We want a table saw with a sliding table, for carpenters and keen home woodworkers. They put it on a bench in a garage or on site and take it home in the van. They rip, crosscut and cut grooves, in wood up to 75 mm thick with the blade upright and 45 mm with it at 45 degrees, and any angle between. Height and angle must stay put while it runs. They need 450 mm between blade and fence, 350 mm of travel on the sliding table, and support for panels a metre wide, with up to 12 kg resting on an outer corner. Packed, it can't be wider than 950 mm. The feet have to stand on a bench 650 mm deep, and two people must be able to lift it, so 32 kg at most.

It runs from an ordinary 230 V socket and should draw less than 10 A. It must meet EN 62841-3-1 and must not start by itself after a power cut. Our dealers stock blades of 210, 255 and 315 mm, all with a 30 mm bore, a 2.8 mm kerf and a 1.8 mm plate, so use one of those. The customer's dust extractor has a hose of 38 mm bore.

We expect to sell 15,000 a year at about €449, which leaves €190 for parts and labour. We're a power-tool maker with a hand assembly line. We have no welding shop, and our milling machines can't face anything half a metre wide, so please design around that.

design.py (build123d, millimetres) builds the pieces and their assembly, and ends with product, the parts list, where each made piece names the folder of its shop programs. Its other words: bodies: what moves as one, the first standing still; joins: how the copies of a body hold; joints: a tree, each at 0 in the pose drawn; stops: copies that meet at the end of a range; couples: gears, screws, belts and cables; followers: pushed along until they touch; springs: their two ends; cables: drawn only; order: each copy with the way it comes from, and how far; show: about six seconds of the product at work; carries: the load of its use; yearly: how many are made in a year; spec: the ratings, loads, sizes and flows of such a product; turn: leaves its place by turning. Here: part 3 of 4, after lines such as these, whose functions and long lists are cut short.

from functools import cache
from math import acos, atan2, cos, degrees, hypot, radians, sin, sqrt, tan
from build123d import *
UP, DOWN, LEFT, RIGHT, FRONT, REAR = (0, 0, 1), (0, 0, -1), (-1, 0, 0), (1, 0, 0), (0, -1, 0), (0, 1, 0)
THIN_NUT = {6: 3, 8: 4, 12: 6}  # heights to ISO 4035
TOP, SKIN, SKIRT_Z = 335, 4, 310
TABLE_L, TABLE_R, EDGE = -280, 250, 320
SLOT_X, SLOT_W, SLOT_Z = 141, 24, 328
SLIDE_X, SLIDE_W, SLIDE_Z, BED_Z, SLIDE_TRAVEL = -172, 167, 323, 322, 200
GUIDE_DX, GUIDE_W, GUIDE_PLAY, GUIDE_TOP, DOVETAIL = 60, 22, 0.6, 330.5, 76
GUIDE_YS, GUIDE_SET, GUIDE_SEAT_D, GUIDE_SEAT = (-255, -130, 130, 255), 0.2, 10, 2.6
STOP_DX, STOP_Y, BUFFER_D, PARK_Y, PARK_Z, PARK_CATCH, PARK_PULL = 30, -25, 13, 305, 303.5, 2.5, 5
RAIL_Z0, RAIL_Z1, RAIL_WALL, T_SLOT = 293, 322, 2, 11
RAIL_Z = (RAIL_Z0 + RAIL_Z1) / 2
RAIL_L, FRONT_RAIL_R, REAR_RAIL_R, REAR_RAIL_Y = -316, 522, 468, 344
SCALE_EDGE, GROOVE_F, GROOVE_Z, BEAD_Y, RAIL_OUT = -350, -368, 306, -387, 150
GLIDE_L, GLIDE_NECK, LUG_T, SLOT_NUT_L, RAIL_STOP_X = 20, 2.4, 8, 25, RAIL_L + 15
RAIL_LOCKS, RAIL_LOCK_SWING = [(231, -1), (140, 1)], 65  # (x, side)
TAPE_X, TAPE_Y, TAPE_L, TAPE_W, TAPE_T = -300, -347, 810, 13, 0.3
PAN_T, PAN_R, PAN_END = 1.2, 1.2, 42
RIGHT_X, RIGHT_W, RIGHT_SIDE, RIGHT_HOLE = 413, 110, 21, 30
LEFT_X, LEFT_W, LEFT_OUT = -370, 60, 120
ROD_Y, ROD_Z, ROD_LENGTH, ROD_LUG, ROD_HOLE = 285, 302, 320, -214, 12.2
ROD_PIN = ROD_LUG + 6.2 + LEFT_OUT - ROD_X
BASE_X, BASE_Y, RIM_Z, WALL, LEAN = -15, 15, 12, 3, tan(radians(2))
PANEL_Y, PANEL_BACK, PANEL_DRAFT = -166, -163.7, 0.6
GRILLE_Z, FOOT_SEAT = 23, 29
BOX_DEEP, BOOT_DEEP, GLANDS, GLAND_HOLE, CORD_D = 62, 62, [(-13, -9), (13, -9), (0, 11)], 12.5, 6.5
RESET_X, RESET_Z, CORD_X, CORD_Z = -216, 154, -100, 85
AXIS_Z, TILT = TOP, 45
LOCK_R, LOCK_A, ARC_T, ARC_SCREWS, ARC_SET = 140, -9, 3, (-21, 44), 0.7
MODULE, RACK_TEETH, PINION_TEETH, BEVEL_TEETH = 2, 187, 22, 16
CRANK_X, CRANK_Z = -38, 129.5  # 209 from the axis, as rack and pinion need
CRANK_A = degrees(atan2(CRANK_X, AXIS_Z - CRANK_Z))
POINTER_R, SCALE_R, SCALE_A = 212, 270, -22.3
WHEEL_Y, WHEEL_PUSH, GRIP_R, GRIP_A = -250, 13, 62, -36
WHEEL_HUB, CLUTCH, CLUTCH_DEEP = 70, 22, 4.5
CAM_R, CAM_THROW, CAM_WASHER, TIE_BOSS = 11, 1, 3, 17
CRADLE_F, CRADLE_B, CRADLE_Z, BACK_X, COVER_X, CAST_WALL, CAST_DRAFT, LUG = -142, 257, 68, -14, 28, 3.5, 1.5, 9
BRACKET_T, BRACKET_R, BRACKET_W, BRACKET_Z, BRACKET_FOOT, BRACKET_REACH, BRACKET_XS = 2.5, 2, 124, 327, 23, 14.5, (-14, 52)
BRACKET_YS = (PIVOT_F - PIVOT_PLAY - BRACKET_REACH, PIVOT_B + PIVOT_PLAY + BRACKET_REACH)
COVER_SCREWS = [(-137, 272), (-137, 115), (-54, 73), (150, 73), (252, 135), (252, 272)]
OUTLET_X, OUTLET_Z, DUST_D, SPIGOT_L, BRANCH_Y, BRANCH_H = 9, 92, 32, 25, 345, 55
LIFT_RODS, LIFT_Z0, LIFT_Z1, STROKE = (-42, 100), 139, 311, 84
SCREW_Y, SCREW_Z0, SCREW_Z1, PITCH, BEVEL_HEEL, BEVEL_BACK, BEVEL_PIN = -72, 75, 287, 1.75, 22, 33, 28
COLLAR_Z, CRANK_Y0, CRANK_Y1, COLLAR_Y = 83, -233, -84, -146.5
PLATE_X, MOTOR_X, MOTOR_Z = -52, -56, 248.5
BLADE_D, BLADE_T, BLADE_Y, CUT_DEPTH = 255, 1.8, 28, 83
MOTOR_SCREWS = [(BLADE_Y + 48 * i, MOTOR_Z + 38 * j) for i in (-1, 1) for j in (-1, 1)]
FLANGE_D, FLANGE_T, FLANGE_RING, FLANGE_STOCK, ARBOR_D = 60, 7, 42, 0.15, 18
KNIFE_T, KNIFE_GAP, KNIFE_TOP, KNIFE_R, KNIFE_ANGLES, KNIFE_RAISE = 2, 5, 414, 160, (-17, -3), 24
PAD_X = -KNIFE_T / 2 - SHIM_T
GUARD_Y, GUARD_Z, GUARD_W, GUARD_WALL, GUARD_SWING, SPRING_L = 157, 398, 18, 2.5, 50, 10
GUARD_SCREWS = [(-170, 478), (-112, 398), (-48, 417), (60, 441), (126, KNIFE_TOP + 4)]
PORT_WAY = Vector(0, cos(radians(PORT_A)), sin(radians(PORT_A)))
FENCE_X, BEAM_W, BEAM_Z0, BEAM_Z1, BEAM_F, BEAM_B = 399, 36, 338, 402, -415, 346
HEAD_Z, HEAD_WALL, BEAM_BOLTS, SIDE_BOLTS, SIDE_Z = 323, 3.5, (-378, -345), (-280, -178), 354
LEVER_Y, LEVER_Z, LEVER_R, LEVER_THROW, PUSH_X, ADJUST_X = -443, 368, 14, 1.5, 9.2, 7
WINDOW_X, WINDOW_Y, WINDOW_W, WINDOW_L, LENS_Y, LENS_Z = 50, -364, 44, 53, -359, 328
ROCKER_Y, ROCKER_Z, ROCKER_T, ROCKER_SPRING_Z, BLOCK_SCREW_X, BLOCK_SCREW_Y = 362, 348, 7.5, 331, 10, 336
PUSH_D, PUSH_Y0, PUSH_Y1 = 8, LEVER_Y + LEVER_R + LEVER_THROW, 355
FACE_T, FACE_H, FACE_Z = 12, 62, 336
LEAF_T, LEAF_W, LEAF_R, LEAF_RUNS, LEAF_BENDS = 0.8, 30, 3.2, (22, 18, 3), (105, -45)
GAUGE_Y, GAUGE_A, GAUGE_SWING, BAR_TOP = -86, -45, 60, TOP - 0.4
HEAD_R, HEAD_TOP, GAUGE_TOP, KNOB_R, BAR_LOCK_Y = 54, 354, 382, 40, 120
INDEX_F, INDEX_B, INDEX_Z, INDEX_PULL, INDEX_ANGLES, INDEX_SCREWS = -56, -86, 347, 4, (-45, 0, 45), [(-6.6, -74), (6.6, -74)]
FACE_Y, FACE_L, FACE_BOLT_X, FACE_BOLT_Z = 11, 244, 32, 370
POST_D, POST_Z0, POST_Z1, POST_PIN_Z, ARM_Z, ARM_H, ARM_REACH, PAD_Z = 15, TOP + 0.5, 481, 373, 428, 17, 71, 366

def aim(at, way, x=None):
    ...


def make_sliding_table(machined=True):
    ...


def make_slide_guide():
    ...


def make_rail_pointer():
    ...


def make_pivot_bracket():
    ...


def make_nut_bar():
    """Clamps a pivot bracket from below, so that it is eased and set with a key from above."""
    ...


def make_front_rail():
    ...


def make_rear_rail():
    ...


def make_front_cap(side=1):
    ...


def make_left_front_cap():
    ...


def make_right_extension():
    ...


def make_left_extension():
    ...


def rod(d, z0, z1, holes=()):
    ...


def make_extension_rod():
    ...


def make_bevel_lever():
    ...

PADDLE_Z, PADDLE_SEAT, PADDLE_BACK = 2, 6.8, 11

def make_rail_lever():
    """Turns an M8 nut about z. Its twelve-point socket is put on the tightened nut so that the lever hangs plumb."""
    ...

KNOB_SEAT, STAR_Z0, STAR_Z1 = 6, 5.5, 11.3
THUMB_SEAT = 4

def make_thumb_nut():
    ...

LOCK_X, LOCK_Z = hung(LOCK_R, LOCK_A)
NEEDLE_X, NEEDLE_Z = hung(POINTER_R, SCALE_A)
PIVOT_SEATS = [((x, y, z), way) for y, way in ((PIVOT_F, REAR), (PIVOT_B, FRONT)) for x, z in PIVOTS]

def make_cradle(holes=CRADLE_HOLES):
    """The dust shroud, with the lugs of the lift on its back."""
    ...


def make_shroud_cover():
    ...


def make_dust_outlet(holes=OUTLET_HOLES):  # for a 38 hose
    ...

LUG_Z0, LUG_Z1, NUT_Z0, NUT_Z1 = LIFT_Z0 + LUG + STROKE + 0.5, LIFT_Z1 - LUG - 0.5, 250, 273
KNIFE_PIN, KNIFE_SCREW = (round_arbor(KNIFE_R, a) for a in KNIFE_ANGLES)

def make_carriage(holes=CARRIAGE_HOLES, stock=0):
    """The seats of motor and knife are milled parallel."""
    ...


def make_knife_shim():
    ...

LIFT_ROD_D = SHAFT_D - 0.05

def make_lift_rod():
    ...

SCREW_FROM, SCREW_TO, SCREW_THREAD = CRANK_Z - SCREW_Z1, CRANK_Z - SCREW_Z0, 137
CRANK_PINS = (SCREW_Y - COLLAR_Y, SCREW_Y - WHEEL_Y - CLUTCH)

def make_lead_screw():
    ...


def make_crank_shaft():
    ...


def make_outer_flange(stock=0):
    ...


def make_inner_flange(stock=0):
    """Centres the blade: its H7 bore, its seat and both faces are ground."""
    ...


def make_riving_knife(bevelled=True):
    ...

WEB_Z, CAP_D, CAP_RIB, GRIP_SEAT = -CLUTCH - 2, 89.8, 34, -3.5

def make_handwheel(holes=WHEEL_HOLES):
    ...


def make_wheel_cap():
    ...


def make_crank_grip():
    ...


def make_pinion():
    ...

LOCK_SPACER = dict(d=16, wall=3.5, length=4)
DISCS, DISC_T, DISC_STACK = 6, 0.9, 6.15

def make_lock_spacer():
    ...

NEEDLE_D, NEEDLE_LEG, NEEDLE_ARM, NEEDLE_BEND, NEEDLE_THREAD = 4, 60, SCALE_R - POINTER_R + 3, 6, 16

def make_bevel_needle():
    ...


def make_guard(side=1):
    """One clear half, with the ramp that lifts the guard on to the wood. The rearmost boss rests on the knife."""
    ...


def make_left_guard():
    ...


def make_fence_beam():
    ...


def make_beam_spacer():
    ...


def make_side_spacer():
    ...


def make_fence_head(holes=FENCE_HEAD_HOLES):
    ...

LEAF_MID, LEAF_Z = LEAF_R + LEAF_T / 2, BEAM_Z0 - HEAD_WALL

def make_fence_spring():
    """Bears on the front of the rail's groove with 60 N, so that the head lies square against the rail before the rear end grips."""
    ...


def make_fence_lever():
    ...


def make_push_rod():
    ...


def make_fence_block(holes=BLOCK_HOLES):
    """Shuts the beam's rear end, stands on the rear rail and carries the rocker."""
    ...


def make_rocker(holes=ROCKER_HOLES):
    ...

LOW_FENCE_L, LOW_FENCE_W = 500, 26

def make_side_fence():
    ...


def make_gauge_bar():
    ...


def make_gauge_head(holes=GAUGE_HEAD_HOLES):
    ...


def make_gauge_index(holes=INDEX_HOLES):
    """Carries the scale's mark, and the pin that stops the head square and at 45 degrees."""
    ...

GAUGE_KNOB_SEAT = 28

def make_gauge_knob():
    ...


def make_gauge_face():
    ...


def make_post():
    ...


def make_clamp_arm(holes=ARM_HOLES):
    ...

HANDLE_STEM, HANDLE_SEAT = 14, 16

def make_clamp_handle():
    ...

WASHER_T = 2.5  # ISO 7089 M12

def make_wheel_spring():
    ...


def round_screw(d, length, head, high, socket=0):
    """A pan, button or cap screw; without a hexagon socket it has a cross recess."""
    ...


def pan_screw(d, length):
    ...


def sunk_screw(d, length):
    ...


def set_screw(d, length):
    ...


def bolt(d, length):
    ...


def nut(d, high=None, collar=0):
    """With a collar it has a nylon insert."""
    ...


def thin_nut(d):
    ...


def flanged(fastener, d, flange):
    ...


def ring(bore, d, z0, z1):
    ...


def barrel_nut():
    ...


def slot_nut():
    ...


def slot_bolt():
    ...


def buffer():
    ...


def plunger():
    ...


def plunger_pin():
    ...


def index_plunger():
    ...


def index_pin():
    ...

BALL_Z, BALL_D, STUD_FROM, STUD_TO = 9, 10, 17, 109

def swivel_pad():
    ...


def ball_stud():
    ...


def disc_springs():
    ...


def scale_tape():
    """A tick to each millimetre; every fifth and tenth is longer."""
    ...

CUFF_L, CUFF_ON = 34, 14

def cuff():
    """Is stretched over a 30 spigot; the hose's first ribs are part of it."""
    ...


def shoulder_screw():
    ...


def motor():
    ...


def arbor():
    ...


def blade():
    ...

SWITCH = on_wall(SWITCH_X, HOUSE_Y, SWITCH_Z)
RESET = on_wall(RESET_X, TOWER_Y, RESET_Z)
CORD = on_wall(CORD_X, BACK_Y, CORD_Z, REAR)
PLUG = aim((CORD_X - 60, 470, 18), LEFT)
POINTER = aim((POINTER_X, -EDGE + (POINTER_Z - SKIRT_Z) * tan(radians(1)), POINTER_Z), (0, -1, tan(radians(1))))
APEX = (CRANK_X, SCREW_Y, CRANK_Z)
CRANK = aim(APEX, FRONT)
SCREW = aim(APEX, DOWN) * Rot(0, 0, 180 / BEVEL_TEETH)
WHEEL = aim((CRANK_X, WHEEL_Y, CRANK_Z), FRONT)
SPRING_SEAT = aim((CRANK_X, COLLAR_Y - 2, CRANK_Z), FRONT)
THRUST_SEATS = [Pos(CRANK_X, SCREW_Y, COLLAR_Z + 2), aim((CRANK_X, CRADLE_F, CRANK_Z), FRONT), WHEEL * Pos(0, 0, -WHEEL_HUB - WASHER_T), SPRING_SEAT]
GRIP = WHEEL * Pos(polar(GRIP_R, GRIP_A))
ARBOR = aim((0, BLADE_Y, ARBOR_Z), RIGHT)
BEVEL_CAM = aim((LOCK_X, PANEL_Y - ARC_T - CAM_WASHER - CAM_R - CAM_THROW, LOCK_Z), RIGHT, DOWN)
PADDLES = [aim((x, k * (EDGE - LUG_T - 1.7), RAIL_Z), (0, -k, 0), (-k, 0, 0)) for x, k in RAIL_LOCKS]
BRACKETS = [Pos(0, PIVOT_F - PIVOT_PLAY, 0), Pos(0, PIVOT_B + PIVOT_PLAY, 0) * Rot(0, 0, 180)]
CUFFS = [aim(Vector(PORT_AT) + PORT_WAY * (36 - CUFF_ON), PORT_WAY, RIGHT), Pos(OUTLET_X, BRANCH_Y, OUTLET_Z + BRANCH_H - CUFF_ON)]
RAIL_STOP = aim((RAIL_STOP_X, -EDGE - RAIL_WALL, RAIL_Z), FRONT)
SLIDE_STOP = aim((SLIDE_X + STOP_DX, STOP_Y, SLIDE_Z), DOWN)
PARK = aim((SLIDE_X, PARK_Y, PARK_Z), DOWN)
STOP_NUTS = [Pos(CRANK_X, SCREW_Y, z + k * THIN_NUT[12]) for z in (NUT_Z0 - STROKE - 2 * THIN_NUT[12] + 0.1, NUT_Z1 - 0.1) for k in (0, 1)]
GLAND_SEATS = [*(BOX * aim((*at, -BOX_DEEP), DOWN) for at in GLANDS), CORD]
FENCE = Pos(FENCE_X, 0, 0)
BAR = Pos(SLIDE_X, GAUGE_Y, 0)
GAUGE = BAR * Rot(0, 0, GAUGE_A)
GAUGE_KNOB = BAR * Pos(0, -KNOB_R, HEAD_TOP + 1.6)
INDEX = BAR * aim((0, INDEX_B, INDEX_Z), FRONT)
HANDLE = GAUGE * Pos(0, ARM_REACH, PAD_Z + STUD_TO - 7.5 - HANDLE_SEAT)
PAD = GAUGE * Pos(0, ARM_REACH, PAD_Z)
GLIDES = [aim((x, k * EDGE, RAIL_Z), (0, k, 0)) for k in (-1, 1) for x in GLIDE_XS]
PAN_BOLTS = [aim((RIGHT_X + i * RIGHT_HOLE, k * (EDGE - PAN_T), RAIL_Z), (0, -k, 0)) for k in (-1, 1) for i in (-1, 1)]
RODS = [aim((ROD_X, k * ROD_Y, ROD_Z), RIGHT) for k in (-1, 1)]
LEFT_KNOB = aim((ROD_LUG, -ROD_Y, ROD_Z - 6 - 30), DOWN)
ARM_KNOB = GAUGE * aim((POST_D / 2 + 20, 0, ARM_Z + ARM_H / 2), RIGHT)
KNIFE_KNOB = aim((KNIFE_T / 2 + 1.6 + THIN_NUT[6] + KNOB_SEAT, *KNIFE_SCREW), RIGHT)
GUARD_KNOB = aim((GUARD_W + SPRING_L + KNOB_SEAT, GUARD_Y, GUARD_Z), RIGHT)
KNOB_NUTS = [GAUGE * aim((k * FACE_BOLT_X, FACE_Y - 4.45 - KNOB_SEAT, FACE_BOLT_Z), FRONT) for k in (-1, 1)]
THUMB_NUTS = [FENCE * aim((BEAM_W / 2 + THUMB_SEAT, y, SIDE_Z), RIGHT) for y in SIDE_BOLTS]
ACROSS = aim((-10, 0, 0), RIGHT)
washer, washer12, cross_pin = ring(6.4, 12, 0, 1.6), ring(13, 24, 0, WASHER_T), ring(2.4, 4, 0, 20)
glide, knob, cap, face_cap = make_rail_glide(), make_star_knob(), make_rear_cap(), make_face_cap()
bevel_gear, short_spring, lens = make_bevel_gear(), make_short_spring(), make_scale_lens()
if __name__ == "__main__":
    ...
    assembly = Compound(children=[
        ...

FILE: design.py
        *[at * make_pivot_bracket() for at in BRACKETS],  # Pivot bracket
        *[Pos(0, y, BRACKET_Z - BRACKET_T) * make_nut_bar() for y in BRACKET_YS],  # Nut bar
        *[Pos(x, y, TOP) * sunk_screw(5, 20) for y in BRACKET_YS for x in BRACKET_XS],  # Bracket screw

        *[Pos(SLIDE_X + k * (GUIDE_DX + GUIDE_SET), 0, 0) * make_slide_guide() for k in (-1, 1)],  # Slide guide
        *[Pos(SLIDE_X + k * GUIDE_DX, y, GUIDE_TOP - GUIDE_SEAT) * round_screw(4, 12, 7.6, 2.2, 2.5) for k in (-1, 1) for y in GUIDE_YS],  # Guide screw
        Pos(SLIDE_X, 0, 0) * make_sliding_table(),  # Sliding table-1
        SLIDE_STOP * buffer(),  # Slide stop-1
        SLIDE_STOP * Pos(0, 0, 2) * round_screw(4, 8, 7, 4, 3),  # Stop screw-1
        POINTER * make_rail_pointer(),  # Rail pointer-1
        POINTER * Pos(0, 0, 2.5) * pan_screw(4, 8),  # Pointer screw-1
        *[at * glide for at in GLIDES],  # Rail glide
        *[at * Pos(0, 0, GLIDE_NECK + 4) * sunk_screw(6, 16) for at in GLIDES],  # Glide screw
        *[aim((x, k * (EDGE + RAIL_WALL), RAIL_Z), (0, k, 0)) * slot_bolt() for x, k in RAIL_LOCKS],  # Rail bolt
        *[at * Pos(0, 0, -1.6) * ring(8.4, 16, 0, 1.6) for at in PADDLES],  # Rail washer
        *[at * make_rail_lever() for at in PADDLES],  # Rail lever
        *[at * nut(8) for at in PADDLES],  # Rail nut
        *[at * Pos(0, 0, PADDLE_BACK + 0.5) * nut(8, collar=2.4) for at in PADDLES],  # Keeper nut
        Location() * make_front_rail(),  # Front rail-1
        Pos(TAPE_X, TAPE_Y, RAIL_Z1) * scale_tape(),  # Scale tape-1
        Location() * make_rear_rail(),  # Rear rail-1
        Pos(FRONT_RAIL_R, 0, 0) * make_front_cap(),  # Front cap-1
        Pos(RAIL_L, 0, 0) * make_left_front_cap(),  # Left front cap-1
        *[at * cap for at in (Pos(REAR_RAIL_R, 0, 0), Pos(RAIL_L, 0, 2 * RAIL_Z) * Rot(0, 180, 0))],  # Rear cap
        Pos(RIGHT_X, 0, TOP) * make_right_extension(),  # Right extension-1
        *[at * flanged(round_screw(6, 8, 10.5, 3.3, 4), 6, 13.6) for at in PAN_BOLTS],  # Extension screw
        *[at * slot_nut() for at in (*(bolt_at * Pos(0, 0, -PAN_T - RAIL_WALL - 5) for bolt_at in PAN_BOLTS), RAIL_STOP)],  # Slot nut
        RAIL_STOP * Rot(180, 0, 0) * set_screw(6, 6),  # Rail stop screw-1
        Pos(LEFT_X, 0, TOP) * make_left_extension(),  # Left extension-1
        *[at * make_extension_rod() for at in RODS],  # Extension rod
        *[at * aim((0, 0, -PAN_T), DOWN) * round_screw(6, 12, 10.5, 3.3, 4) for at in RODS],  # Rod screw
        *[at * Pos(0, 0, ROD_PIN) * ACROSS * cross_pin for at in RODS],  # Rod pin
        *[at * Pos(0, 0, -KNOB_SEAT) * knob for at in (LEFT_KNOB, ARM_KNOB, GUARD_KNOB, *KNOB_NUTS, KNIFE_KNOB)],  # Star knob
        *[at * Pos(0, 0, -KNOB_SEAT - THIN_NUT[6]) * thin_nut(6) for at in (LEFT_KNOB, ARM_KNOB, KNIFE_KNOB)],  # Stem nut
        *[at * Pos(0, 0, -THUMB_SEAT) * make_thumb_nut() for at in THUMB_NUTS],  # Thumb nut
        *[at * nut(6) for at in KNOB_NUTS + THUMB_NUTS],  # Knob nut
        LEFT_KNOB * bolt(6, 30),  # Extension lock screw-1
        PARK * plunger(),  # Parking plunger-1
        PARK * plunger_pin(),  # Parking pin-1
        Location() * make_cradle(),  # Cradle-1
        *[aim(at, way) * Pos(0, 0, -4.5) * rod(8, 0, 14) for at, way in PIVOT_SEATS],  # Pivot pin
        Pos(COVER_X, 0, 0) * make_shroud_cover(),  # Shroud cover-1
        *[aim((COVER_X + 1, y, z), RIGHT) * pan_screw(4.2, 13) for y, z in COVER_SCREWS],  # Cover screw
        Pos(OUTLET_X, 0, OUTLET_Z) * make_dust_outlet(),  # Dust outlet-1
        aim((OUTLET_X, CRADLE_B - LUG / 2, CRADLE_Z + 0.3), DOWN) * set_screw(4, 10),  # Outlet screw-1
        *[Pos(CRANK_X, y, 0) * make_lift_rod() for y in LIFT_RODS],  # Lift rod
        *[aim((CRANK_X - LIFT_ROD_D / 2 - 6, y, LIFT_Z1 - LUG / 2), LEFT) * set_screw(4, 6) for y in LIFT_RODS],  # Rod set screw
        SCREW * make_lead_screw(),  # Lead screw-1
        *[at * thin_nut(12) for at in STOP_NUTS],  # Stop nut

        CRANK * make_crank_shaft(),  # Crank shaft-1
        *[at * bevel_gear for at in (SCREW, CRANK)],  # Bevel gear
        *[SCREW * Pos(0, 0, z) * ACROSS * cross_pin for z in (BEVEL_PIN, CRANK_Z - COLLAR_Z)],  # Screw pin
        *[CRANK * Pos(0, 0, z) * ACROSS * cross_pin for z in CRANK_PINS],  # Crank pin
        CRANK * aim((-9.9, 0, BEVEL_PIN), LEFT) * round_screw(4, 20, 7, 4, 3),  # Gear screw-1
        *[at * washer12 for at in THRUST_SEATS],  # Thrust washer
        SPRING_SEAT * Pos(0, 0, WASHER_T) * make_wheel_spring(),  # Wheel spring-1
        WHEEL * Pos(0, 0, -WHEEL_HUB) * Rot(0, 0, CRANK_A) * make_pinion(),  # Pinion-1
        WHEEL * make_handwheel(),  # Handwheel-1
        WHEEL * make_wheel_cap(),  # Wheel cap-1
        GRIP * Pos(0, 0, 0.5) * make_crank_grip(),  # Crank grip-1
        GRIP * shoulder_screw(),  # Grip screw-1
        GRIP * aim((0, 0, GRIP_SEAT), DOWN) * nut(6, collar=1.8),  # Grip nut-1
        aim((NEEDLE_X, CRADLE_F + 9, NEEDLE_Z), FRONT) * Rot(0, 0, SCALE_A) * make_bevel_needle(),  # Bevel needle-1
        aim((NEEDLE_X, CRADLE_F, NEEDLE_Z), FRONT) * nut(4),  # Needle nut-1
        aim((LOCK_X, CRADLE_F, LOCK_Z), FRONT) * thin_nut(8),  # Tie nut-1
        aim((LOCK_X, PANEL_Y + LOCK_SPACER["length"] + DISC_STACK, LOCK_Z), REAR) * nut(8, collar=2.4),  # Cam setting nut-1
        aim((LOCK_X, PANEL_Y + LOCK_SPACER["length"], LOCK_Z), REAR) * disc_springs(),  # Disc springs-1
        aim((LOCK_X, PANEL_Y, LOCK_Z), REAR) * make_lock_spacer(),  # Lock spacer-1
        aim((LOCK_X, BEVEL_CAM.position.Y - 4, LOCK_Z), FRONT) * rod(8, -60, 0),  # Tie rod-1
        aim((LOCK_X, PANEL_Y - ARC_T, LOCK_Z), FRONT) * ring(9, 28, 0, CAM_WASHER),  # Lock washer-1
        BEVEL_CAM * barrel_nut(),  # Barrel nut-1
        BEVEL_CAM * make_bevel_lever(),  # Bevel lever-1
        Location() * make_carriage(),  # Carriage-1
        Location() * motor(),  # Motor-1
        *[aim((MOTOR_X - 6, y, z), LEFT) * flanged(bolt(6, 20), 6, 14.2) for y, z in MOTOR_SCREWS],  # Motor screw
        ARBOR * arbor(),  # Arbor-1
        ARBOR * Pos(0, 0, -BLADE_T / 2) * make_inner_flange(),  # Inner flange-1
        ARBOR * blade(),  # Blade-1
        ARBOR * Pos(0, 0, BLADE_T / 2) * make_outer_flange(),  # Outer flange-1
        ARBOR * Pos(0, 0, BLADE_T / 2 + FLANGE_T) * nut(14),  # Arbor nut-1
        Location() * make_riving_knife(),  # Riving knife-1
        Pos(PAD_X, 0, 0) * make_knife_shim(),  # Knife shim-1
        aim((PAD_X - 7.5, *KNIFE_PIN), RIGHT) * rod(6, 0, 12),  # Knife pin-1
        aim((KNIFE_T / 2, *KNIFE_SCREW), RIGHT) * ring(6.4, 18, 0, 1.6),  # Knife washer-1
        KNIFE_KNOB * bolt(6, 20),  # Knife screw-1
        Location() * make_guard(),  # Guard-1
        Location() * make_left_guard(),  # Left guard-1
        *[aim((GUARD_W, y, z), RIGHT) * pan_screw(2.9, 25) for y, z in GUARD_SCREWS],  # Guard screw
        aim((-GUARD_W, GUARD_Y, GUARD_Z), LEFT) * bolt(6, 60),  # Guard bolt-1
        GUARD_KNOB * nut(6, collar=1.8),  # Guard nut-1
        *[at * cuff() for at in CUFFS],  # Hose cuff
        *[at * short_spring for at in (aim((GUARD_W, GUARD_Y, GUARD_Z), RIGHT), FENCE * aim((0, BEAM_B + 3, ROCKER_SPRING_Z), REAR))],  # Short spring
        FENCE * make_fence_head(),  # Fence head-1
        *[FENCE * Pos(k * WINDOW_X, LENS_Y, LENS_Z) * lens for k in (-1, 1)],  # Scale lens
        *[FENCE * Pos(k * WINDOW_X, LENS_Y, LENS_Z + 2) * pan_screw(2.9, 9.5) for k in (-1, 1)],  # Lens screw
        FENCE * make_fence_beam(),  # Fence beam-1
        *[FENCE * Pos(0, y, BEAM_Z0 + RAIL_WALL) * make_beam_spacer() for y in BEAM_BOLTS],  # Beam spacer
        *[FENCE * aim((RAIL_WALL - BEAM_W / 2, y, SIDE_Z), RIGHT) * make_side_spacer() for y in SIDE_BOLTS],  # Side spacer
        *[FENCE * Pos(0, y, BEAM_Z1) * washer for y in BEAM_BOLTS],  # Beam washer
        *[FENCE * Pos(0, y, BEAM_Z1 + 1.6) * bolt(6, 80) for y in BEAM_BOLTS],  # Beam bolt
        FENCE * make_fence_spring(),  # Fence spring-1
        *[FENCE * aim((0, y, LEAF_Z - t), DOWN) * flanged(nut(6, 5.7, 3.4), 6, 14.2) for y, t in zip(BEAM_BOLTS, (LEAF_T, 0))],  # Beam nut
        FENCE * Pos(0, LEVER_Y, LEVER_Z) * make_fence_lever(),  # Fence lever-1
        FENCE * aim((-18, LEVER_Y, LEVER_Z), RIGHT) * rod(6, 0, 36),  # Lever pin-1
        FENCE * aim((PUSH_X, PUSH_Y0, LEVER_Z), REAR) * make_push_rod(),  # Push rod-1
        FENCE * make_fence_block(),  # Fence block-1
        *[FENCE * aim((k * BLOCK_SCREW_X, BLOCK_SCREW_Y, BEAM_Z0), DOWN) * pan_screw(4.2, 9.5) for k in (-1, 1)],  # Block screw
        FENCE * make_rocker(),  # Rocker-1
        FENCE * aim((-16, ROCKER_Y, ROCKER_Z), RIGHT) * rod(5, 0, 32),  # Rocker pin-1
        FENCE * aim((ADJUST_X, PUSH_Y1 + 20, LEVER_Z), REAR) * round_screw(6, 20, 10, 6, 5),  # Adjusting screw-1
        FENCE * aim((ADJUST_X, ROCKER_Y - 3 + ROCKER_T, LEVER_Z), REAR) * thin_nut(6),  # Adjusting nut-1
        FENCE * Pos(-BEAM_W / 2, -EDGE, 0) * Rot(0, 0, 90) * make_side_fence(),  # Side fence-1
        *[FENCE * aim((-BEAM_W / 2 - RAIL_WALL, y, SIDE_Z), LEFT) * bolt(6, 50) for y in SIDE_BOLTS],  # Side bolt
        BAR * make_gauge_bar(),  # Gauge bar-1
        BAR * Pos(0, BAR_LOCK_Y, SLOT_Z + 6) * set_screw(6, 6),  # Bar set screw-1
        BAR * make_gauge_index(),  # Gauge index-1
        *[BAR * Pos(*at, HEAD_TOP) * pan_screw(4, 25) for at in INDEX_SCREWS],  # Index screw
        INDEX * index_plunger(),  # Index plunger-1
        INDEX * index_pin(),  # Index pin-1
        GAUGE * make_gauge_head(),  # Gauge head-1
        GAUGE * make_post(),  # Post-1
        GAUGE * Pos(0, 0, POST_PIN_Z) * ACROSS * cross_pin,  # Post pin-1
        GAUGE * aim((0, 0, SLOT_Z + 0.4), DOWN) * sunk_screw(6, 16),  # Gauge pivot-1
        GAUGE_KNOB * Pos(0, 0, -1.6) * washer,  # Gauge washer-1
        GAUGE_KNOB * make_gauge_knob(),  # Gauge knob-1
        GAUGE_KNOB * Pos(0, 0, GAUGE_KNOB_SEAT) * bolt(6, 55),  # Gauge screw-1
        GAUGE * Pos(0, FACE_Y, 0) * make_gauge_face(),  # Gauge face-1
        *[GAUGE * Pos(k * FACE_L / 2, FACE_Y + (0 if k > 0 else FACE_T), 0) * Rot(0, 0, 90 - 90 * k) * face_cap for k in (-1, 1)],  # Face cap
        *[GAUGE * aim((k * FACE_BOLT_X, FACE_Y + RAIL_WALL, FACE_BOLT_Z), REAR) * bolt(6, 20) for k in (-1, 1)],  # Face bolt
        GAUGE * Pos(0, 0, ARM_Z) * make_clamp_arm(),  # Clamp arm-1
        ARM_KNOB * bolt(6, 20),  # Arm lock screw-1
        HANDLE * Rot(0, 0, 90) * make_clamp_handle(),  # Clamp handle-1
        HANDLE * Rot(0, 0, 90) * Pos(0, 0, HANDLE_SEAT) * nut(8),  # Handle nut-1
        HANDLE * thin_nut(8),  # Clamp nut-1
        PAD * ball_stud(),  # Clamp screw-1
        PAD * swivel_pad(),  # Clamp pad-1
    ])

BLACK, CLEAR, ZINC, GREY, DARK = "black plastic", "clear", "zinc steel", "#c6c9cc paint", "#3a3a3d paint"
MADE = {
    ("PP", "#1763b0 plastic"): "Base",
    ("PP", BLACK): "Grille, Push stick, Dust outlet",
    ("ABS", BLACK): "Rail pointer, Wheel cap",
    ("TPU", BLACK): "Front cap, Left front cap, Rear cap, Face cap",
    ("ABS V0", BLACK): "Switch surround, Switch box",
    ("PA6-GF30", BLACK): "Rack, Rail lever, Bevel lever, Star knob, Thumb nut, Bevel gear, Handwheel, Crank grip, "
                         "Fence lever, Gauge head, Gauge index, Gauge knob, Clamp handle",
    ("acetal (POM)", BLACK): "Slide guide, Rail glide",
    ("PC", CLEAR): "Guard, Left guard, Scale lens",
    ("aluminium A380", GREY): "Table, Sliding table",
    ("aluminium A380", "aluminium"): "Carriage",
    ("aluminium A380", "black paint"): "Cradle, Fence head, Fence block, Rocker, Clamp arm",
    ("aluminium 5052-H32", "black paint"): "Insert",
    ("aluminium 6063-T6", "aluminium"): "Front rail, Rear rail, Fence beam, Side fence, Gauge face, Gauge bar",
    ("steel DC01", DARK): "Right extension, Left extension, Shroud cover",
    ("steel DC01", ZINC): "Arc plate, Pivot bracket",
    ("stainless steel 304", "steel"): "Knife shim",
    ("stainless spring steel 301", "steel"): "Fence spring",
    ("mild steel S235", ZINC): "Extension rod, Lead screw, Crank shaft, Lock spacer, Beam spacer, Side spacer, Bevel needle, Push rod, Nut bar",
    ("steel C45", "blackened steel"): "Post",
    ("hardened shaft steel", "steel"): "Lift rod",
    ("sintered steel", "blackened steel"): "Pinion, Inner flange, Outer flange",
    ("spring steel", "blackened steel"): "Riving knife, Wheel spring, Short spring",
}
# Set screws, the screws of guides, glides, gear and stop, and the gauge's pivot carry a locking patch to DIN 267-28; the tie rod is of class 8.8
STANDARD = {
    "ISO10642 M4x10": "Insert screw", "ISO7380 M4x12": "Guide screw", "ISO10642 M5x20": "Bracket screw",
    "ISO10642 M6x16": "Glide screw, Gauge pivot", "ISO10642 M6x20": "Bed screw", "ISO10642 M6x35": "Table screw",
    "ISO7380 M6x12": "Rod screw", "ISO7380 M6x16": "Foot screw", "ISO7045 M4x8": "Pointer screw", "ISO7045 M4x25": "Index screw",
    "ISO4762 M4x8": "Stop screw", "ISO4762 M4x20": "Gear screw", "ISO4762 M6x20": "Adjusting screw",
    "ISO4017 M6x20": "Face bolt, Arm lock screw, Knife screw", "ISO4017 M6x30": "Extension lock screw", "ISO4017 M6x50": "Side bolt",
    "ISO4017 M6x55": "Gauge screw", "ISO4017 M6x60": "Guard bolt", "ISO4017 M6x80": "Beam bolt",
    "ISO4026 M4x6": "Rod set screw", "ISO4026 M4x10": "Outlet screw", "ISO4026 M6x6": "Bar set screw, Rail stop screw",
    "TAPPING 2.9x9.5": "Lens screw", "TAPPING 2.9x25": "Guard screw",
    "TAPPING 4.2x9.5": "Block screw", "TAPPING 4.2x13": "Cover screw", "TAPPING 4.2x19": "Switch screw",
    "ISO4032 M4": "Needle nut", "ISO4032 M6": "Knob nut", "ISO4032 M8": "Rail nut, Handle nut", "ISO4032 M14": "Arbor nut",
    "ISO4035 M6": "Stem nut, Adjusting nut", "ISO4035 M8": "Tie nut", "ISO4035 M12": "Stop nut",
    "ISO7040 M6": "Grip nut, Guard nut", "ISO7040 M8": "Cam setting nut, Keeper nut",
    "ISO7089 M6": "Beam washer, Gauge washer", "ISO7089 M8": "Rail washer", "ISO7089 M12": "Thrust washer",
    "ROD M8x60": "Tie rod", "ISO2338 8x14": "Pivot pin", "ISO2338 6x12": "Knife pin", "GLAND M12": "Gland",
}
MOTOR = "geared universal saw motor 230 V 2000 W, arbor 4500 rpm, double insulated, with fan, brake and cord"
NO_VOLT = "two-pole no-volt release switch 230 V 16 A"
PLUNGER = "spring index plunger M10x1 with a rest position, pin 5 x 5"
INDEX_UNIT = "spring index plunger M6 x 30 with a rest position, pin 3 x 5"
SWIVEL = "swivel foot 62 on a ball-ended stud M8 x 100"
RESET_UNIT = "thermal overload breaker 230 V 10 A"


def threads(*thread):
    return [dict(zip(("male", "d", "pitch", "from", "to"), thread))] if thread else []


def unit(name, finish, material, grams, *thread):
    """A bought unit, with the thread that it has."""
    return {"bought": name, "finish": finish, "material": material, "grams": grams, "threads": threads(*thread)}


def fastener(name, grams, male, d, length, finish=ZINC):
    """A standard screw or nut of steel."""
    return unit(name, finish, "steel", grams, male, d, {5: 0.8, 6: 1, 8: 1.25}[d], (0, 0, 0), (0, 0, -length if male else length))


def copies(*names):
    """"Foot" is Foot-1, "Foot 1-4" four copies, "Foot 3" the third."""
    out = []
    for name in ", ".join(names).split(", "):
        piece, _, numbers = name.rpartition(" ") if name[-1].isdigit() else (name, "", "1")
        span = [int(n) for n in numbers.split("-")]
        out += [f"{piece}-{n}" for n in range(span[0], span[-1] + 1)]
    return out


def put(names, way=None, travel=30, **more):
    return {"put": [names] if names[0] == "@" else copies(names), **({"from": way, "travel": travel} if way else {}), **more}


def group(name, *steps):
    return {"group": name, "steps": steps}


def joint(name, kind, on, at, axis, span=None, held=None, **more):
    held = {"holds_by": held if held == "load" else copies(held)} if held else {}
    return {"name": name, "type": kind, "on": on, "moves": name, "at": at, "axis": axis, **({"range": span} if span else {}), **held, **more}


def lock(name, on, place, turns):
    """A knob that is turned back to free what its screw clamps."""
    return joint(name, "screw", on, place.position, -way_of(place), [-360 * turns, 0], pitch=1, comes_out=True)


def way_of(place, way=UP):
    return (place * Pos(way)).position - place.position


def spot(place, *at):
    return (place * Pos(*at)).position


def wire(d, finish, *through):
    return {"d": d, "finish": finish, "through": through}


GAUGE_X, GAUGE_N, OUTWARD = way_of(GAUGE, RIGHT), way_of(GAUGE, REAR), way_of(SWITCH)
TERMINALS = [("frame", spot(SWITCH, 6 * i, 12 * j, -40), -OUTWARD) for j in (-1, 1) for i in (-1, 1)]
INSIDE, OUTSIDE = ([("frame", spot(seat, 0, 0, z), -OUTWARD) for seat in GLAND_SEATS[:3]] for z in (-8, 22))
BOOT_IN, BOOT_OUT = (("frame", spot(RESET, 0, 0, z - BOOT_DEEP), OUTWARD) for z in (4, -2))
UNPARKED = {"parking": PARK_PULL}
EASED = {"knife lock": -180}
RAISED = {**EASED, "knife": KNIFE_RAISE, "guard": GUARD_SWING}
UNLOCKED = {"wheel.slide": -WHEEL_PUSH, "bevel lock": 90, "guard": 20, **UNPARKED, "slide": -SLIDE_TRAVEL}
OFF_REAR_BOLT = [(0, -24, 0), (0, 0, -40), (0, 100, 0)]
TILT_RATIO = RACK_TEETH / PINION_TEETH
PLANNED = {"Fence spring": {"flexible": True},
           "Bevel needle": {"threads": threads(True, 4, 0.7, (0, 0, 0), (0, 0, NEEDLE_THREAD))},
           "Lead screw": {"threads": threads(True, 12, PITCH, (0, 0, SCREW_FROM), (0, 0, SCREW_FROM + SCREW_THREAD))},
           "Carriage": {"threads": threads(False, 12, PITCH, (CRANK_X, SCREW_Y, NUT_Z0), (CRANK_X, SCREW_Y, NUT_Z1))}}

product = {
    "name": "Benchtop table saw",
    "yearly": 15000,
    "pieces": {
        **{name: {"folder": name.lower().replace(" ", "_"), "material": material, "finish": finish, **PLANNED.get(name, {})}
           for (material, finish), names in MADE.items() for name in names.split(", ")},
        **{name: {"bought": standard} for standard, names in STANDARD.items() for name in names.split(", ")},
        "Panel screw": {"bought": "ISO7045 M5x16", "finish": "blackened steel"},
        "Clamp nut": {"bought": "ISO4035 M8", "finish": "blackened steel"},
        "Panel nut": fastener("nylon-insert flange nut DIN 6926 M5", 2, False, 5, 4.7),
        "Beam nut": fastener("nylon-insert flange nut DIN 6926 M6", 4, False, 6, 5.7),
        "Motor screw": fastener("serrated flange bolt DIN 6921 M6x20", 7, True, 6, 20),
        "Knife washer": unit("large washer ISO 7093 M6", ZINC, "steel", 3),
        "Base insert": unit("heat-set insert M6 x 10, 8.7 over the knurl, for an 8 hole", "brass", "brass", 2, False, 6, 1, (0, 0, 0), (0, 0, -10)),
        "Disc springs": unit("six disc springs DIN 2093 A 16, in series", "blackened steel", "spring steel", 6),
        "Scale tape": unit("self-adhesive millimetre scale 13 x 0.3", "white plastic", "PVC", 4),
        "Hose cuff": unit("cuff of a corrugated 35 extraction hose", "black rubber", "rubber", 14),
        "Clamp screw": unit(SWIVEL, ZINC, "steel", 38, True, 8, 1.25, (0, 0, STUD_FROM), (0, 0, STUD_TO)),
        "Clamp pad": unit(SWIVEL, BLACK, "PA6", 18),
        "Index plunger": unit(INDEX_UNIT, "blackened steel", "steel", 6, True, 6, 1, (0, 0, 0), (0, 0, INDEX_B - INDEX_F)),
        "Index pin": unit(INDEX_UNIT, BLACK, "steel", 4),

        "Extension screw": fastener("flanged button head screw ISO 7380-2 M6x8", 3, True, 6, 8),
        "Grip screw": fastener("shoulder screw ISO 7379 8 x 10, M6", 11, True, 6, 11, "blackened steel"),
        "Slot nut": fastener("T-slot nut M6, 25 x 20 x 5", 18, False, 6, 5),
        "Rail bolt": fastener("T-head bolt M8x35, head 25 x 20", 32, True, 8, 35),
        "Barrel nut": unit("barrel nut M8, 12 x 20", "blackened steel", "steel", 13, False, 8, 1.25, (0, -6, 0), (0, 6, 0)),
        "Lock washer": unit("large washer ISO 7094 M8", "blackened steel", "steel", 13),
        **{name: unit("spring pin ISO 8752 4 x 20", "blackened steel", "spring steel", 1) for name in ("Rod pin", "Screw pin", "Crank pin", "Post pin")},
        "Lever pin": unit("hardened hinge pin 6 x 36 with a knurled end", ZINC, "steel", 8),
        "Rocker pin": unit("hardened hinge pin 5 x 32 with a knurled end", ZINC, "steel", 5),
        "Parking plunger": unit(PLUNGER, "blackened steel", "steel", 12, True, 10, 1, (0, 0, 0), (0, 0, -17)),
        "Parking pin": unit(PLUNGER, BLACK, "steel", 9),
        "Slide stop": unit("screw-on rubber buffer 13 x 7 with a steel washer in it", "black rubber", "rubber", 1),
        "Motor": unit(MOTOR, BLACK, "PA6-GF30", 4300),
        "Arbor": unit(MOTOR, "steel", "steel", 250, True, 14, 2, (0, 0, 6), (0, 0, 22)),
        "Blade": unit("carbide-tipped saw blade 255 x 30 x 2.8, 24 teeth", "steel", "steel", 640),
        "Switch": unit(NO_VOLT, BLACK, "PA6", 60),
        "Stop button": unit(NO_VOLT, "#e0343c plastic", "PA6", 3),
        "Start button": unit(NO_VOLT, "#1fa85a plastic", "PA6", 3),
        "Overload breaker": unit(RESET_UNIT, BLACK, "PA6", 20, True, 11, 1, (0, 0, -WALL), (0, 0, 6)),
        "Breaker nut": unit("knurled panel nut M11x1", BLACK, "PA6", 1, False, 11, 1, (0, 0, 0), (0, 0, 4)),
        "Breaker boot": unit("insulating boot for a 28 x 14 breaker", "black rubber", "rubber", 9),
        "Gland nut": unit("polyamide lock nut M12x1.5 for a cable gland", BLACK, "PA6", 1, False, 12, 1.5, (0, 0, 0), (0, 0, 5)),
        "Plug": unit("moulded mains plug CEE 7/17, 16 A", BLACK, "PVC", 40),
        "Foot": unit("rubber machine foot 48 x 23, M6", "black rubber", "rubber", 25, False, 6, 1, (0, 0, 9), (0, 0, GRILLE_Z)),
    },
    "bodies": {
        "frame": copies("Base, Table"),
        "stop": copies("Stop button"),
        "start": copies("Start button"),
        "tilt": copies("Cradle, Pivot pin 1-4, Shroud cover, Cover screw 1-6, Dust outlet, Lift rod 1-2, Rod set screw 1-2, Bevel needle",
                       "Needle nut, Outlet screw, Lock spacer, Tie rod, Tie nut, Cam setting nut, Lock washer, Barrel nut",
                       "Disc springs, Thrust washer 1-2, Hose cuff 2"),
        "bevel lock": copies("Bevel lever"),
        "crank": copies("Crank shaft, Bevel gear 2, Gear screw, Crank pin 1-2, Thrust washer 4, Wheel spring"),
        "wheel": copies("Handwheel, Wheel cap, Pinion, Thrust washer 3, Grip screw, Grip nut"),
        "grip": copies("Crank grip"),
        "lead screw": copies("Lead screw, Bevel gear, Screw pin 1-2, Stop nut 1-4"),
        "lift": copies("Carriage, Motor, Motor screw 1-4, Knife shim, Knife pin, Knife washer"),
        "knife lock": copies("Star knob 6, Knife screw, Stem nut 3"),
        "knife": copies("Riving knife"),
        "blade": copies("Arbor, Inner flange, Blade, Outer flange, Arbor nut"),
        "guard": copies("Guard, Left guard, Guard screw 1-5, Guard bolt, Short spring, Star knob 3, Guard nut, Hose cuff"),
        "slide": copies("Sliding table, Slide stop, Stop screw, Gauge bar, Bar set screw, Gauge index, Index screw 1-2, Gauge washer",
                        "Index plunger"),
        "index": copies("Index pin"),
        "parking": copies("Parking pin"),
        "mitre": copies("Gauge head, Post, Post pin, Gauge pivot, Gauge face, Face cap 1-2, Face bolt 1-2, Star knob 4-5, Knob nut 1-2"),
        "mitre lock": copies("Gauge knob, Gauge screw"),
        "arm": copies("Clamp arm"),
        "arm lock": copies("Star knob 2, Arm lock screw, Stem nut 2"),
        "hold-down": copies("Clamp screw, Clamp handle, Handle nut, Clamp nut"),
        "pad": copies("Clamp pad"),
        "rails": copies("Front rail, Rear rail, Front cap, Left front cap, Rear cap 1-2, Right extension, Extension screw 1-4, Slot nut 1-5",
                        "Rail stop screw, Scale tape"),
        "rail lock": copies("Rail lever, Rail nut"),
        "rear lock": copies("Rail lever 2, Rail nut 2"),
        "left": copies("Left extension, Extension rod 1-2, Rod screw 1-2, Rod pin 1-2"),
        "left lock": copies("Star knob, Extension lock screw, Stem nut"),
        "fence": copies("Fence head, Scale lens 1-2, Lens screw 1-2, Fence beam, Beam washer 1-2, Beam bolt 1-2, Beam nut 1-2",
                        "Lever pin, Fence block, Beam spacer 1-2, Side spacer 1-2, Block screw 1-2, Rocker pin, Short spring 2",
                        "Side fence, Side bolt 1-2, Thumb nut 1-2, Knob nut 3-4, Fence spring"),
        "fence lock": copies("Fence lever"),
        "push rod": copies("Push rod"),
        "rocker": copies("Rocker, Adjusting screw, Adjusting nut"),
    },
    "joins": [
        *([a, b, "press"] for host, pressed in (
            ("Base", "Base insert 1-4"),  # knurled, and set in hot
            ("Front rail", "Front cap, Left front cap"), ("Rear rail", "Rear cap 1-2"), ("Overload breaker", "Breaker boot"),
            ("Extension rod", "Rod pin"), ("Extension rod 2", "Rod pin 2"), ("Cradle", "Pivot pin 1-4"), ("Carriage", "Knife pin"),
            ("Lead screw", "Screw pin 1-2"), ("Crank shaft", "Crank pin 1-2"), ("Handwheel", "Grip nut"),
            ("Guard, Left guard", "Hose cuff"), ("Dust outlet", "Hose cuff 2"), ("Rail lever 2", "Rail nut 2"),
            ("Fence head", "Lever pin"), ("Fence block", "Rocker pin"), ("Post, Gauge head", "Post pin"),
            ("Gauge face", "Face cap 1-2"), ("Gauge knob", "Gauge screw"), ("Clamp handle", "Handle nut"), ("Rail lever", "Rail nut"))
          for a in copies(host) for b in copies(pressed)),
        *([a, b, "press"] for a, b in zip(copies("Star knob 1-6, Thumb nut 1-2"),
                                          copies("Extension lock screw, Arm lock screw, Guard nut, Knob nut 1-2, Knife screw, Knob nut 3-4"))),
        ["Scale tape-1", "Front rail-1", "glue"],
        ["Switch-1", "Switch surround-1", "snap"],
        ["Wheel cap-1", "Handwheel-1", "snap"],
        ["Push stick-1", "Base-1", "rests"],
    ],
    "joints": [
        joint("stop", "slide", "frame", spot(SWITCH, 0, 10, 20), -OUTWARD, [0, 4]),
        joint("start", "slide", "frame", spot(SWITCH, 0, -10, 20), -OUTWARD, [0, 4]),
        joint("tilt", "hinge", "frame", (0, 0, AXIS_Z), FRONT, [0, TILT], "Arc plate, Lock washer", after=UNLOCKED),
        # Both cams are drawn just touching; the setting nut and the adjusting screw are set until they press with 870 N and 900 N
        joint("bevel lock", "hinge", "tilt", BEVEL_CAM.position, UP, [0, 90], "Bevel lever, Lock washer"),
        joint("crank", "hinge", "tilt", APEX, FRONT, [0, 360 * STROKE / PITCH], after=RAISED),
        joint("wheel", "turn-slide", "crank", WHEEL.position, FRONT, {"slide": [-WHEEL_PUSH, 0], "turn": [0, TILT * TILT_RATIO]}, after=UNLOCKED),
        joint("grip", "hinge", "wheel", GRIP.position, FRONT),
        joint("lead screw", "hinge", "tilt", APEX, UP),
        joint("lift", "slide", "tilt", (CRANK_X, LIFT_RODS[0], LUG_Z1), UP, [-STROKE, 0], after=RAISED),
        joint("blade", "hinge", "lift", ARBOR.position, RIGHT),
        joint("knife", "hinge", "lift", ARBOR.position, RIGHT, [0, KNIFE_RAISE], "Riving knife, Knife washer", after={**EASED, "guard": KNIFE_RAISE}),
        lock("knife lock", "lift", KNIFE_KNOB, 8),
        joint("guard", "hinge", "knife", (0, GUARD_Y, GUARD_Z), LEFT, [0, GUARD_SWING], "load"),  # the wood lifts it
        joint("slide", "slide", "frame", (SLIDE_X, 0, SLIDE_Z), REAR, [-SLIDE_TRAVEL, SLIDE_TRAVEL], "Sliding table, Parking pin", after=UNPARKED),
        joint("parking", "slide", "frame", PARK.position, DOWN, [0, PARK_PULL]),
        joint("mitre", "hinge", "slide", GAUGE.position, UP, [-GAUGE_SWING - GAUGE_A, GAUGE_SWING - GAUGE_A], "Gauge head, Gauge washer",
              after={"mitre lock": -180, "index": INDEX_PULL}),
        joint("index", "slide", "slide", INDEX.position, FRONT, [0, INDEX_PULL]),
        lock("mitre lock", "slide", GAUGE_KNOB, 8),
        joint("arm", "slide", "mitre", spot(GAUGE, 0, 0, ARM_Z), UP, [-30, 55], "Post, Arm lock screw", after={"arm lock": -180}, comes_out=True),
        lock("arm lock", "arm", ARM_KNOB, 10),
        joint("hold-down", "screw", "arm", HANDLE.position, DOWN, [-360 * 40, 360 * 5], pitch=1.25),
        joint("pad", "ball", "hold-down", spot(PAD, 0, 0, BALL_Z), UP, {"tilt": [-10, 10], "lean": [-10, 10], "turn": [-180, 180]}),
        joint("rails", "slide", "frame", (0, -EDGE, RAIL_Z), RIGHT, [TABLE_R + RIGHT_W / 2 - RIGHT_X, RAIL_OUT], "Front rail, Rail bolt",
              after={"rail lock": -RAIL_LOCK_SWING, "rear lock": -RAIL_LOCK_SWING}),
        # The lever turns in its place, and it is the bolt that moves by the pitch
        *(joint(name, "screw", "frame", at.position, -way_of(at), [-RAIL_LOCK_SWING, 0], pitch=1.25)
          for name, at in zip(("rail lock", "rear lock"), PADDLES)),
        joint("left", "slide", "frame", RODS[0].position, RIGHT, [-LEFT_OUT, TABLE_L - LEFT_X - LEFT_W / 2], "Extension rod, Extension lock screw",
              after={"left lock": -180}),
        lock("left lock", "frame", LEFT_KNOB, 9),
        joint("fence", "slide", "rails", (FENCE_X, SCALE_EDGE, GROOVE_Z), RIGHT, [-333, 35], "Rocker, Rear rail",
              after={"fence lock": 100, **EASED, "knife": KNIFE_RAISE, "guard": KNIFE_RAISE}, lifts_off=True, comes_out=True),
        joint("fence lock", "hinge", "fence", (FENCE_X, LEVER_Y, LEVER_Z), LEFT, [0, 150], "Fence lever, Push rod"),
        joint("push rod", "slide", "fence", (FENCE_X + PUSH_X, 0, LEVER_Z), REAR, [-3.5, 0.1]),
        joint("rocker", "hinge", "fence", (FENCE_X, ROCKER_Y, ROCKER_Z), RIGHT, [-0.2, 10]),
    ],
    "stops": [{"joint": name, "at": at, "between": copies(pair)} for name, ends, pair in (
        ("tilt", (0, TILT), "Tie rod, Arc plate"), ("lift", (-STROKE,), "Carriage, Stop nut 2"), ("lift", (0,), "Carriage, Stop nut 3"),
        ("knife", (0,), "Riving knife, Knife screw"), ("knife", (KNIFE_RAISE,), "Riving knife, Knife pin"), ("guard", (0,), "Guard, Riving knife"),
        ("slide", (-SLIDE_TRAVEL, SLIDE_TRAVEL), "Slide stop, Table"), ("left", (-LEFT_OUT,), "Rod pin, Table"),
        ("rails", (RAIL_OUT,), "Slot nut 5, Rail glide"), ("wheel.slide", (0,), "Handwheel, Crank pin 2"),
        ("bevel lock", (0, 90), "Bevel lever, Tie rod")) for at in ends],
    "couples": [
        {"follows": "lead screw", "drive": "crank", "ratio": 1, "between": copies("Bevel gear 1-2")},
        {"follows": "lift", "drive": "lead screw", "ratio": -PITCH / 360, "between": copies("Carriage, Lead screw")},
        {"follows": "tilt", "drive": "wheel.turn", "ratio": 1 / TILT_RATIO, "between": copies("Rack, Pinion")},
    ],
    "followers": [
        {"joint": "push rod", "between": copies("Push rod, Fence lever"), "toward": -1},
        {"joint": "rocker", "between": copies("Adjusting screw, Push rod"), "toward": 1},
    ],
    "springs": [
        {"copy": "Wheel spring-1", "from": ["crank", spot(SPRING_SEAT, 0, 0, WASHER_T)],
         "to": ["wheel", spot(WHEEL, 0, 0, -WHEEL_HUB - WASHER_T)]},
        {"copy": "Short spring-2", "from": ["fence", (FENCE_X, BEAM_B + 3, ROCKER_SPRING_Z)],
         "to": ["rocker", (FENCE_X, ROCKER_Y - 3, ROCKER_SPRING_Z)]},
    ],
    "cables": [
        # The dust hose, from the guard to the outlet
        wire(35, BLACK, ("guard", spot(CUFFS[0], 0, 0, CUFF_L - 4), PORT_WAY), ("tilt", (-15, 336, 441), (-0.1, 1, -0.7)),
             ("tilt", (-24, 374, 330), DOWN), ("tilt", spot(CUFFS[1], 0, 0, CUFF_L - 4), DOWN)),
        # Class II, so no earth: the live parts lie in the box, the boot and the motor, and sheathed cords of 2 x 1 mm2 run between them.
        # The mains cord, the motor's cord with slack for lift and tilt, and the breaker's cord
        wire(CORD_D, "black rubber", ("frame", PLUG.position, RIGHT), ("frame", (CORD_X, 350, 30), (0, -1, 0.6)),
             ("frame", spot(CORD, 0, 0, 22), FRONT), ("frame", spot(CORD, 0, 0, -10), FRONT), ("frame", (-225, 120, 45), FRONT),
             (*OUTSIDE[0][:2], OUTWARD), (*INSIDE[0][:2], OUTWARD)),
        wire(CORD_D, "black rubber", INSIDE[1], OUTSIDE[1], ("frame", (-170, -60, 45), (1, 1, 0)), ("lift", (-140, BLADE_Y - 47, MOTOR_Z), REAR)),
        wire(CORD_D, "black rubber", INSIDE[2], OUTSIDE[2], ("frame", spot(RESET, 6, -26, -BOOT_DEEP - 26), UP), BOOT_OUT, BOOT_IN),
        # Their cores; the live one passes the breaker before the switch, so that a trip drops the switch's coil
        wire(2.5, "brown plastic", (*INSIDE[0][:2], OUTWARD), INSIDE[2]),
        *(wire(2.5, "brown plastic", BOOT_IN, ("frame", spot(RESET, 8 * k, 0, -42), OUTWARD)) for k in (-1, 1)),
        wire(2.5, "brown plastic", TERMINALS[0], INSIDE[2]),
        wire(2.5, "blue plastic", TERMINALS[1], INSIDE[0]),
        wire(2.5, "brown plastic", TERMINALS[2], INSIDE[1]),
        wire(2.5, "blue plastic", TERMINALS[3], INSIDE[1]),
    ],
    "order": [
        put("Table"), put("Slide guide 1-2", UP), put("Guide screw 1-8", UP),
        group("gears", put("Bevel gear"), put("Bevel gear 2", FRONT)),
        group("carriage", put("Carriage"), put("Knife pin", RIGHT)),
        group("knife lock", put("Star knob 6"), put("Knife screw", RIGHT), put("Stem nut 3", LEFT)),
        group("cradle", put("Cradle"), put("Pivot pin 1-2", FRONT), put("Pivot pin 3-4", REAR), put("@carriage", LEFT, 70),
              put("Lift rod 1-2", UP, 180), put("Rod set screw 1-2", LEFT), put("@gears", LEFT, 50),
              put("Stop nut 2", RIGHT, 5), put("Stop nut", RIGHT, 5),
              put("Lead screw", DOWN, 230), put("Stop nut 3", UP), put("Stop nut 4", UP), put("Thrust washer", DOWN, 15),
              put("Screw pin 1-2", way_of(SCREW, LEFT)), put("Motor, Arbor", LEFT, 90),
              put("Motor screw 1-4", LEFT), put("Knife shim", RIGHT, 40), put("Riving knife", RIGHT, 40), put("Knife washer", RIGHT),
              put("@knife lock", RIGHT, 45), put("Inner flange", RIGHT, 40),
              put("Blade", RIGHT, 40), put("Outer flange", RIGHT), put("Arbor nut", RIGHT), put("Shroud cover", RIGHT, 10),
              put("Cover screw 1-6", RIGHT), put("Pivot bracket", FRONT), put("Pivot bracket 2", REAR)),
        put("@cradle", DOWN, 140), put("Nut bar 1-2", DOWN), put("Bracket screw 1-4", UP),
        group("switch", put("Switch"), put("Stop button, Start button", OUTWARD)),
        group("box", put("Switch box"), put("Gland 1-3", -OUTWARD), put("Gland nut 1-3", OUTWARD, 70)),
        group("base", put("Base"), put("Base insert 1-4", UP), put("Rack", FRONT, 60), put("Panel screw 1-3", FRONT),
              put("Panel nut 1-3", REAR, 15), put("Overload breaker", -OUTWARD), put("Breaker nut", OUTWARD),
              put("Breaker boot", -OUTWARD), put("Switch surround", OUTWARD), put("@box", -OUTWARD, 80), put("Switch screw 1-2", OUTWARD),
              put("Gland 4", way_of(CORD)), put("Gland nut 4", -way_of(CORD), 15)),
        put("@base", DOWN, 260), put("@switch", OUTWARD, 70), put("Plug", UP), put("Table screw 1-2", UP, 40), put("Bed screw 1-2", UP),
        put("Dust outlet", REAR, 50), put("Outlet screw", DOWN, 70),
        # The bevel lever and then the needle are screwed on while nothing stands in their way round
        put("Tie rod", FRONT, 60), put("Tie nut", FRONT, 60), put("Cam setting nut", FRONT, 60), put("Disc springs", FRONT, 60),
        put("Lock spacer", FRONT, 60), put("Arc plate", FRONT, 30), put("Panel screw 4-5", FRONT),
        put("Panel nut 4", path=[(0, 10, 0), (-70, 0, 0), (0, 0, -240)]), put("Panel nut 5", path=[(0, 10, 0), (0, 0, -240)]),
        put("Lock washer", FRONT),
        group("bevel lever", put("Bevel lever"), put("Barrel nut", UP)),
        put("@bevel lever", FRONT, 60),
        group("needle", put("Bevel needle"), put("Needle nut", REAR, 15)),
        put("@needle", FRONT, 100),
        group("crank", put("Crank shaft"), put("Crank pin 2", LEFT), put("Handwheel", REAR, 180), put("Pinion", REAR, 110),
              put("Thrust washer 3", REAR, 100), put("Wheel spring", REAR, 100), put("Thrust washer 4", REAR, 80), put("Crank pin", LEFT),
              put("Thrust washer 2", REAR, 70), put("Wheel cap", FRONT), put("Grip nut", REAR), put("Crank grip", FRONT),
              put("Grip screw", FRONT, 45)),
        put("@crank", FRONT, 170), put("Gear screw", LEFT), put("Sliding table", FRONT, 2 * EDGE + 10), put("Slide stop", DOWN, 330),
        put("Stop screw", DOWN, 330), put("Grille", DOWN),
        put("Foot 1-4", DOWN), put("Foot screw 1, Foot screw 3", path=[(0, 0, 30), (0, -160, 0)]),
        put("Foot screw 2, Foot screw 4", path=[(0, 0, 30), (0, 160, 0)]),
        put("Parking plunger, Parking pin", DOWN), put("Extension rod 1-2", LEFT, ROD_LENGTH), put("Rod pin 1-2", way_of(RODS[0], RIGHT), 25),
        put("Left extension", LEFT, 70), put("Rod screw 1-2", LEFT),
        group("left lock", put("Star knob"), put("Extension lock screw", DOWN, 40), put("Stem nut", UP)),
        put("@left lock", DOWN), put("Rail glide 1-2", FRONT), put("Rail glide 3-4", REAR), put("Glide screw 1-2", FRONT),
        put("Glide screw 3-4", REAR), put("Rail bolt", FRONT, 40), put("Rail bolt 2", REAR, 40),
        put("Rail washer", REAR), put("Rail washer 2", FRONT), put("Rail nut", REAR), put("Rail nut 2", path=OFF_REAR_BOLT),
        put("Rail pointer", FRONT), put("Pointer screw", FRONT),
        group("front rail", put("Front rail"), put("Scale tape", UP)),
        put("@front rail", RIGHT, 600), put("Rear rail", RIGHT, 600), put("Rail lever", REAR, 26), put("Rail lever 2", path=OFF_REAR_BOLT),
        put("Keeper nut", REAR, 15), put("Keeper nut 2", path=[(0, -14, 0), (0, 0, -80)]), put("Slot nut 5", LEFT), put("Rail stop screw", REAR, 10),
        put("Slot nut 1-4", RIGHT, 160), put("Right extension", UP, 60),
        put("Extension screw 1-2", REAR, 15), put("Extension screw 3-4", FRONT, 15), put("Front cap, Rear cap", RIGHT),
        put("Left front cap, Rear cap 2", LEFT), put("Insert", UP, 100), put("Insert screw 1-2", UP),
        group("guard", put("Left guard"), put("Guard", RIGHT), put("Guard screw 1-5", RIGHT)),
        group("guard knob", put("Star knob 3"), put("Guard nut", RIGHT)),
        put("@guard", UP, 110), put("Guard bolt", LEFT, 70), put("Short spring", RIGHT), put("@guard knob", RIGHT),
        put("Hose cuff", PORT_WAY), put("Hose cuff 2", UP),
        group("fence", put("Fence beam"), put("Side spacer 1-2", FRONT, 250), put("Side bolt 1-2", LEFT, 60), put("Beam spacer 1-2", FRONT, 90),
              put("Beam washer 1-2", UP), put("Beam bolt 1-2", UP, 90), put("Fence head", DOWN, 70),
              put("Fence spring", DOWN), put("Beam nut 1-2", DOWN),
              put("Scale lens 1-2", UP), put("Lens screw 1-2", UP), put("Fence block", REAR), put("Block screw 1-2", DOWN),
              put("Fence lever", FRONT, 40), put("Lever pin", LEFT, 45), put("Push rod", REAR, 800), put("Short spring 2", REAR),
              put("Rocker", REAR), put("Rocker pin", LEFT, 40), put("Adjusting nut", REAR), put("Adjusting screw", REAR),
              put("Side fence", REAR, LOW_FENCE_L), put("Thumb nut 1-2", RIGHT), put("Knob nut 3-4", RIGHT)),
        put("@fence", UP, 40),
        group("gauge face", put("Gauge face"), put("Face bolt 1-2", GAUGE_X, FACE_L), put("Face cap", -GAUGE_X),
              put("Face cap 2", GAUGE_X)),
        group("gauge knob", put("Gauge knob"), put("Gauge screw", UP, 90)),
        group("handle", put("Clamp handle"), put("Handle nut", UP)),
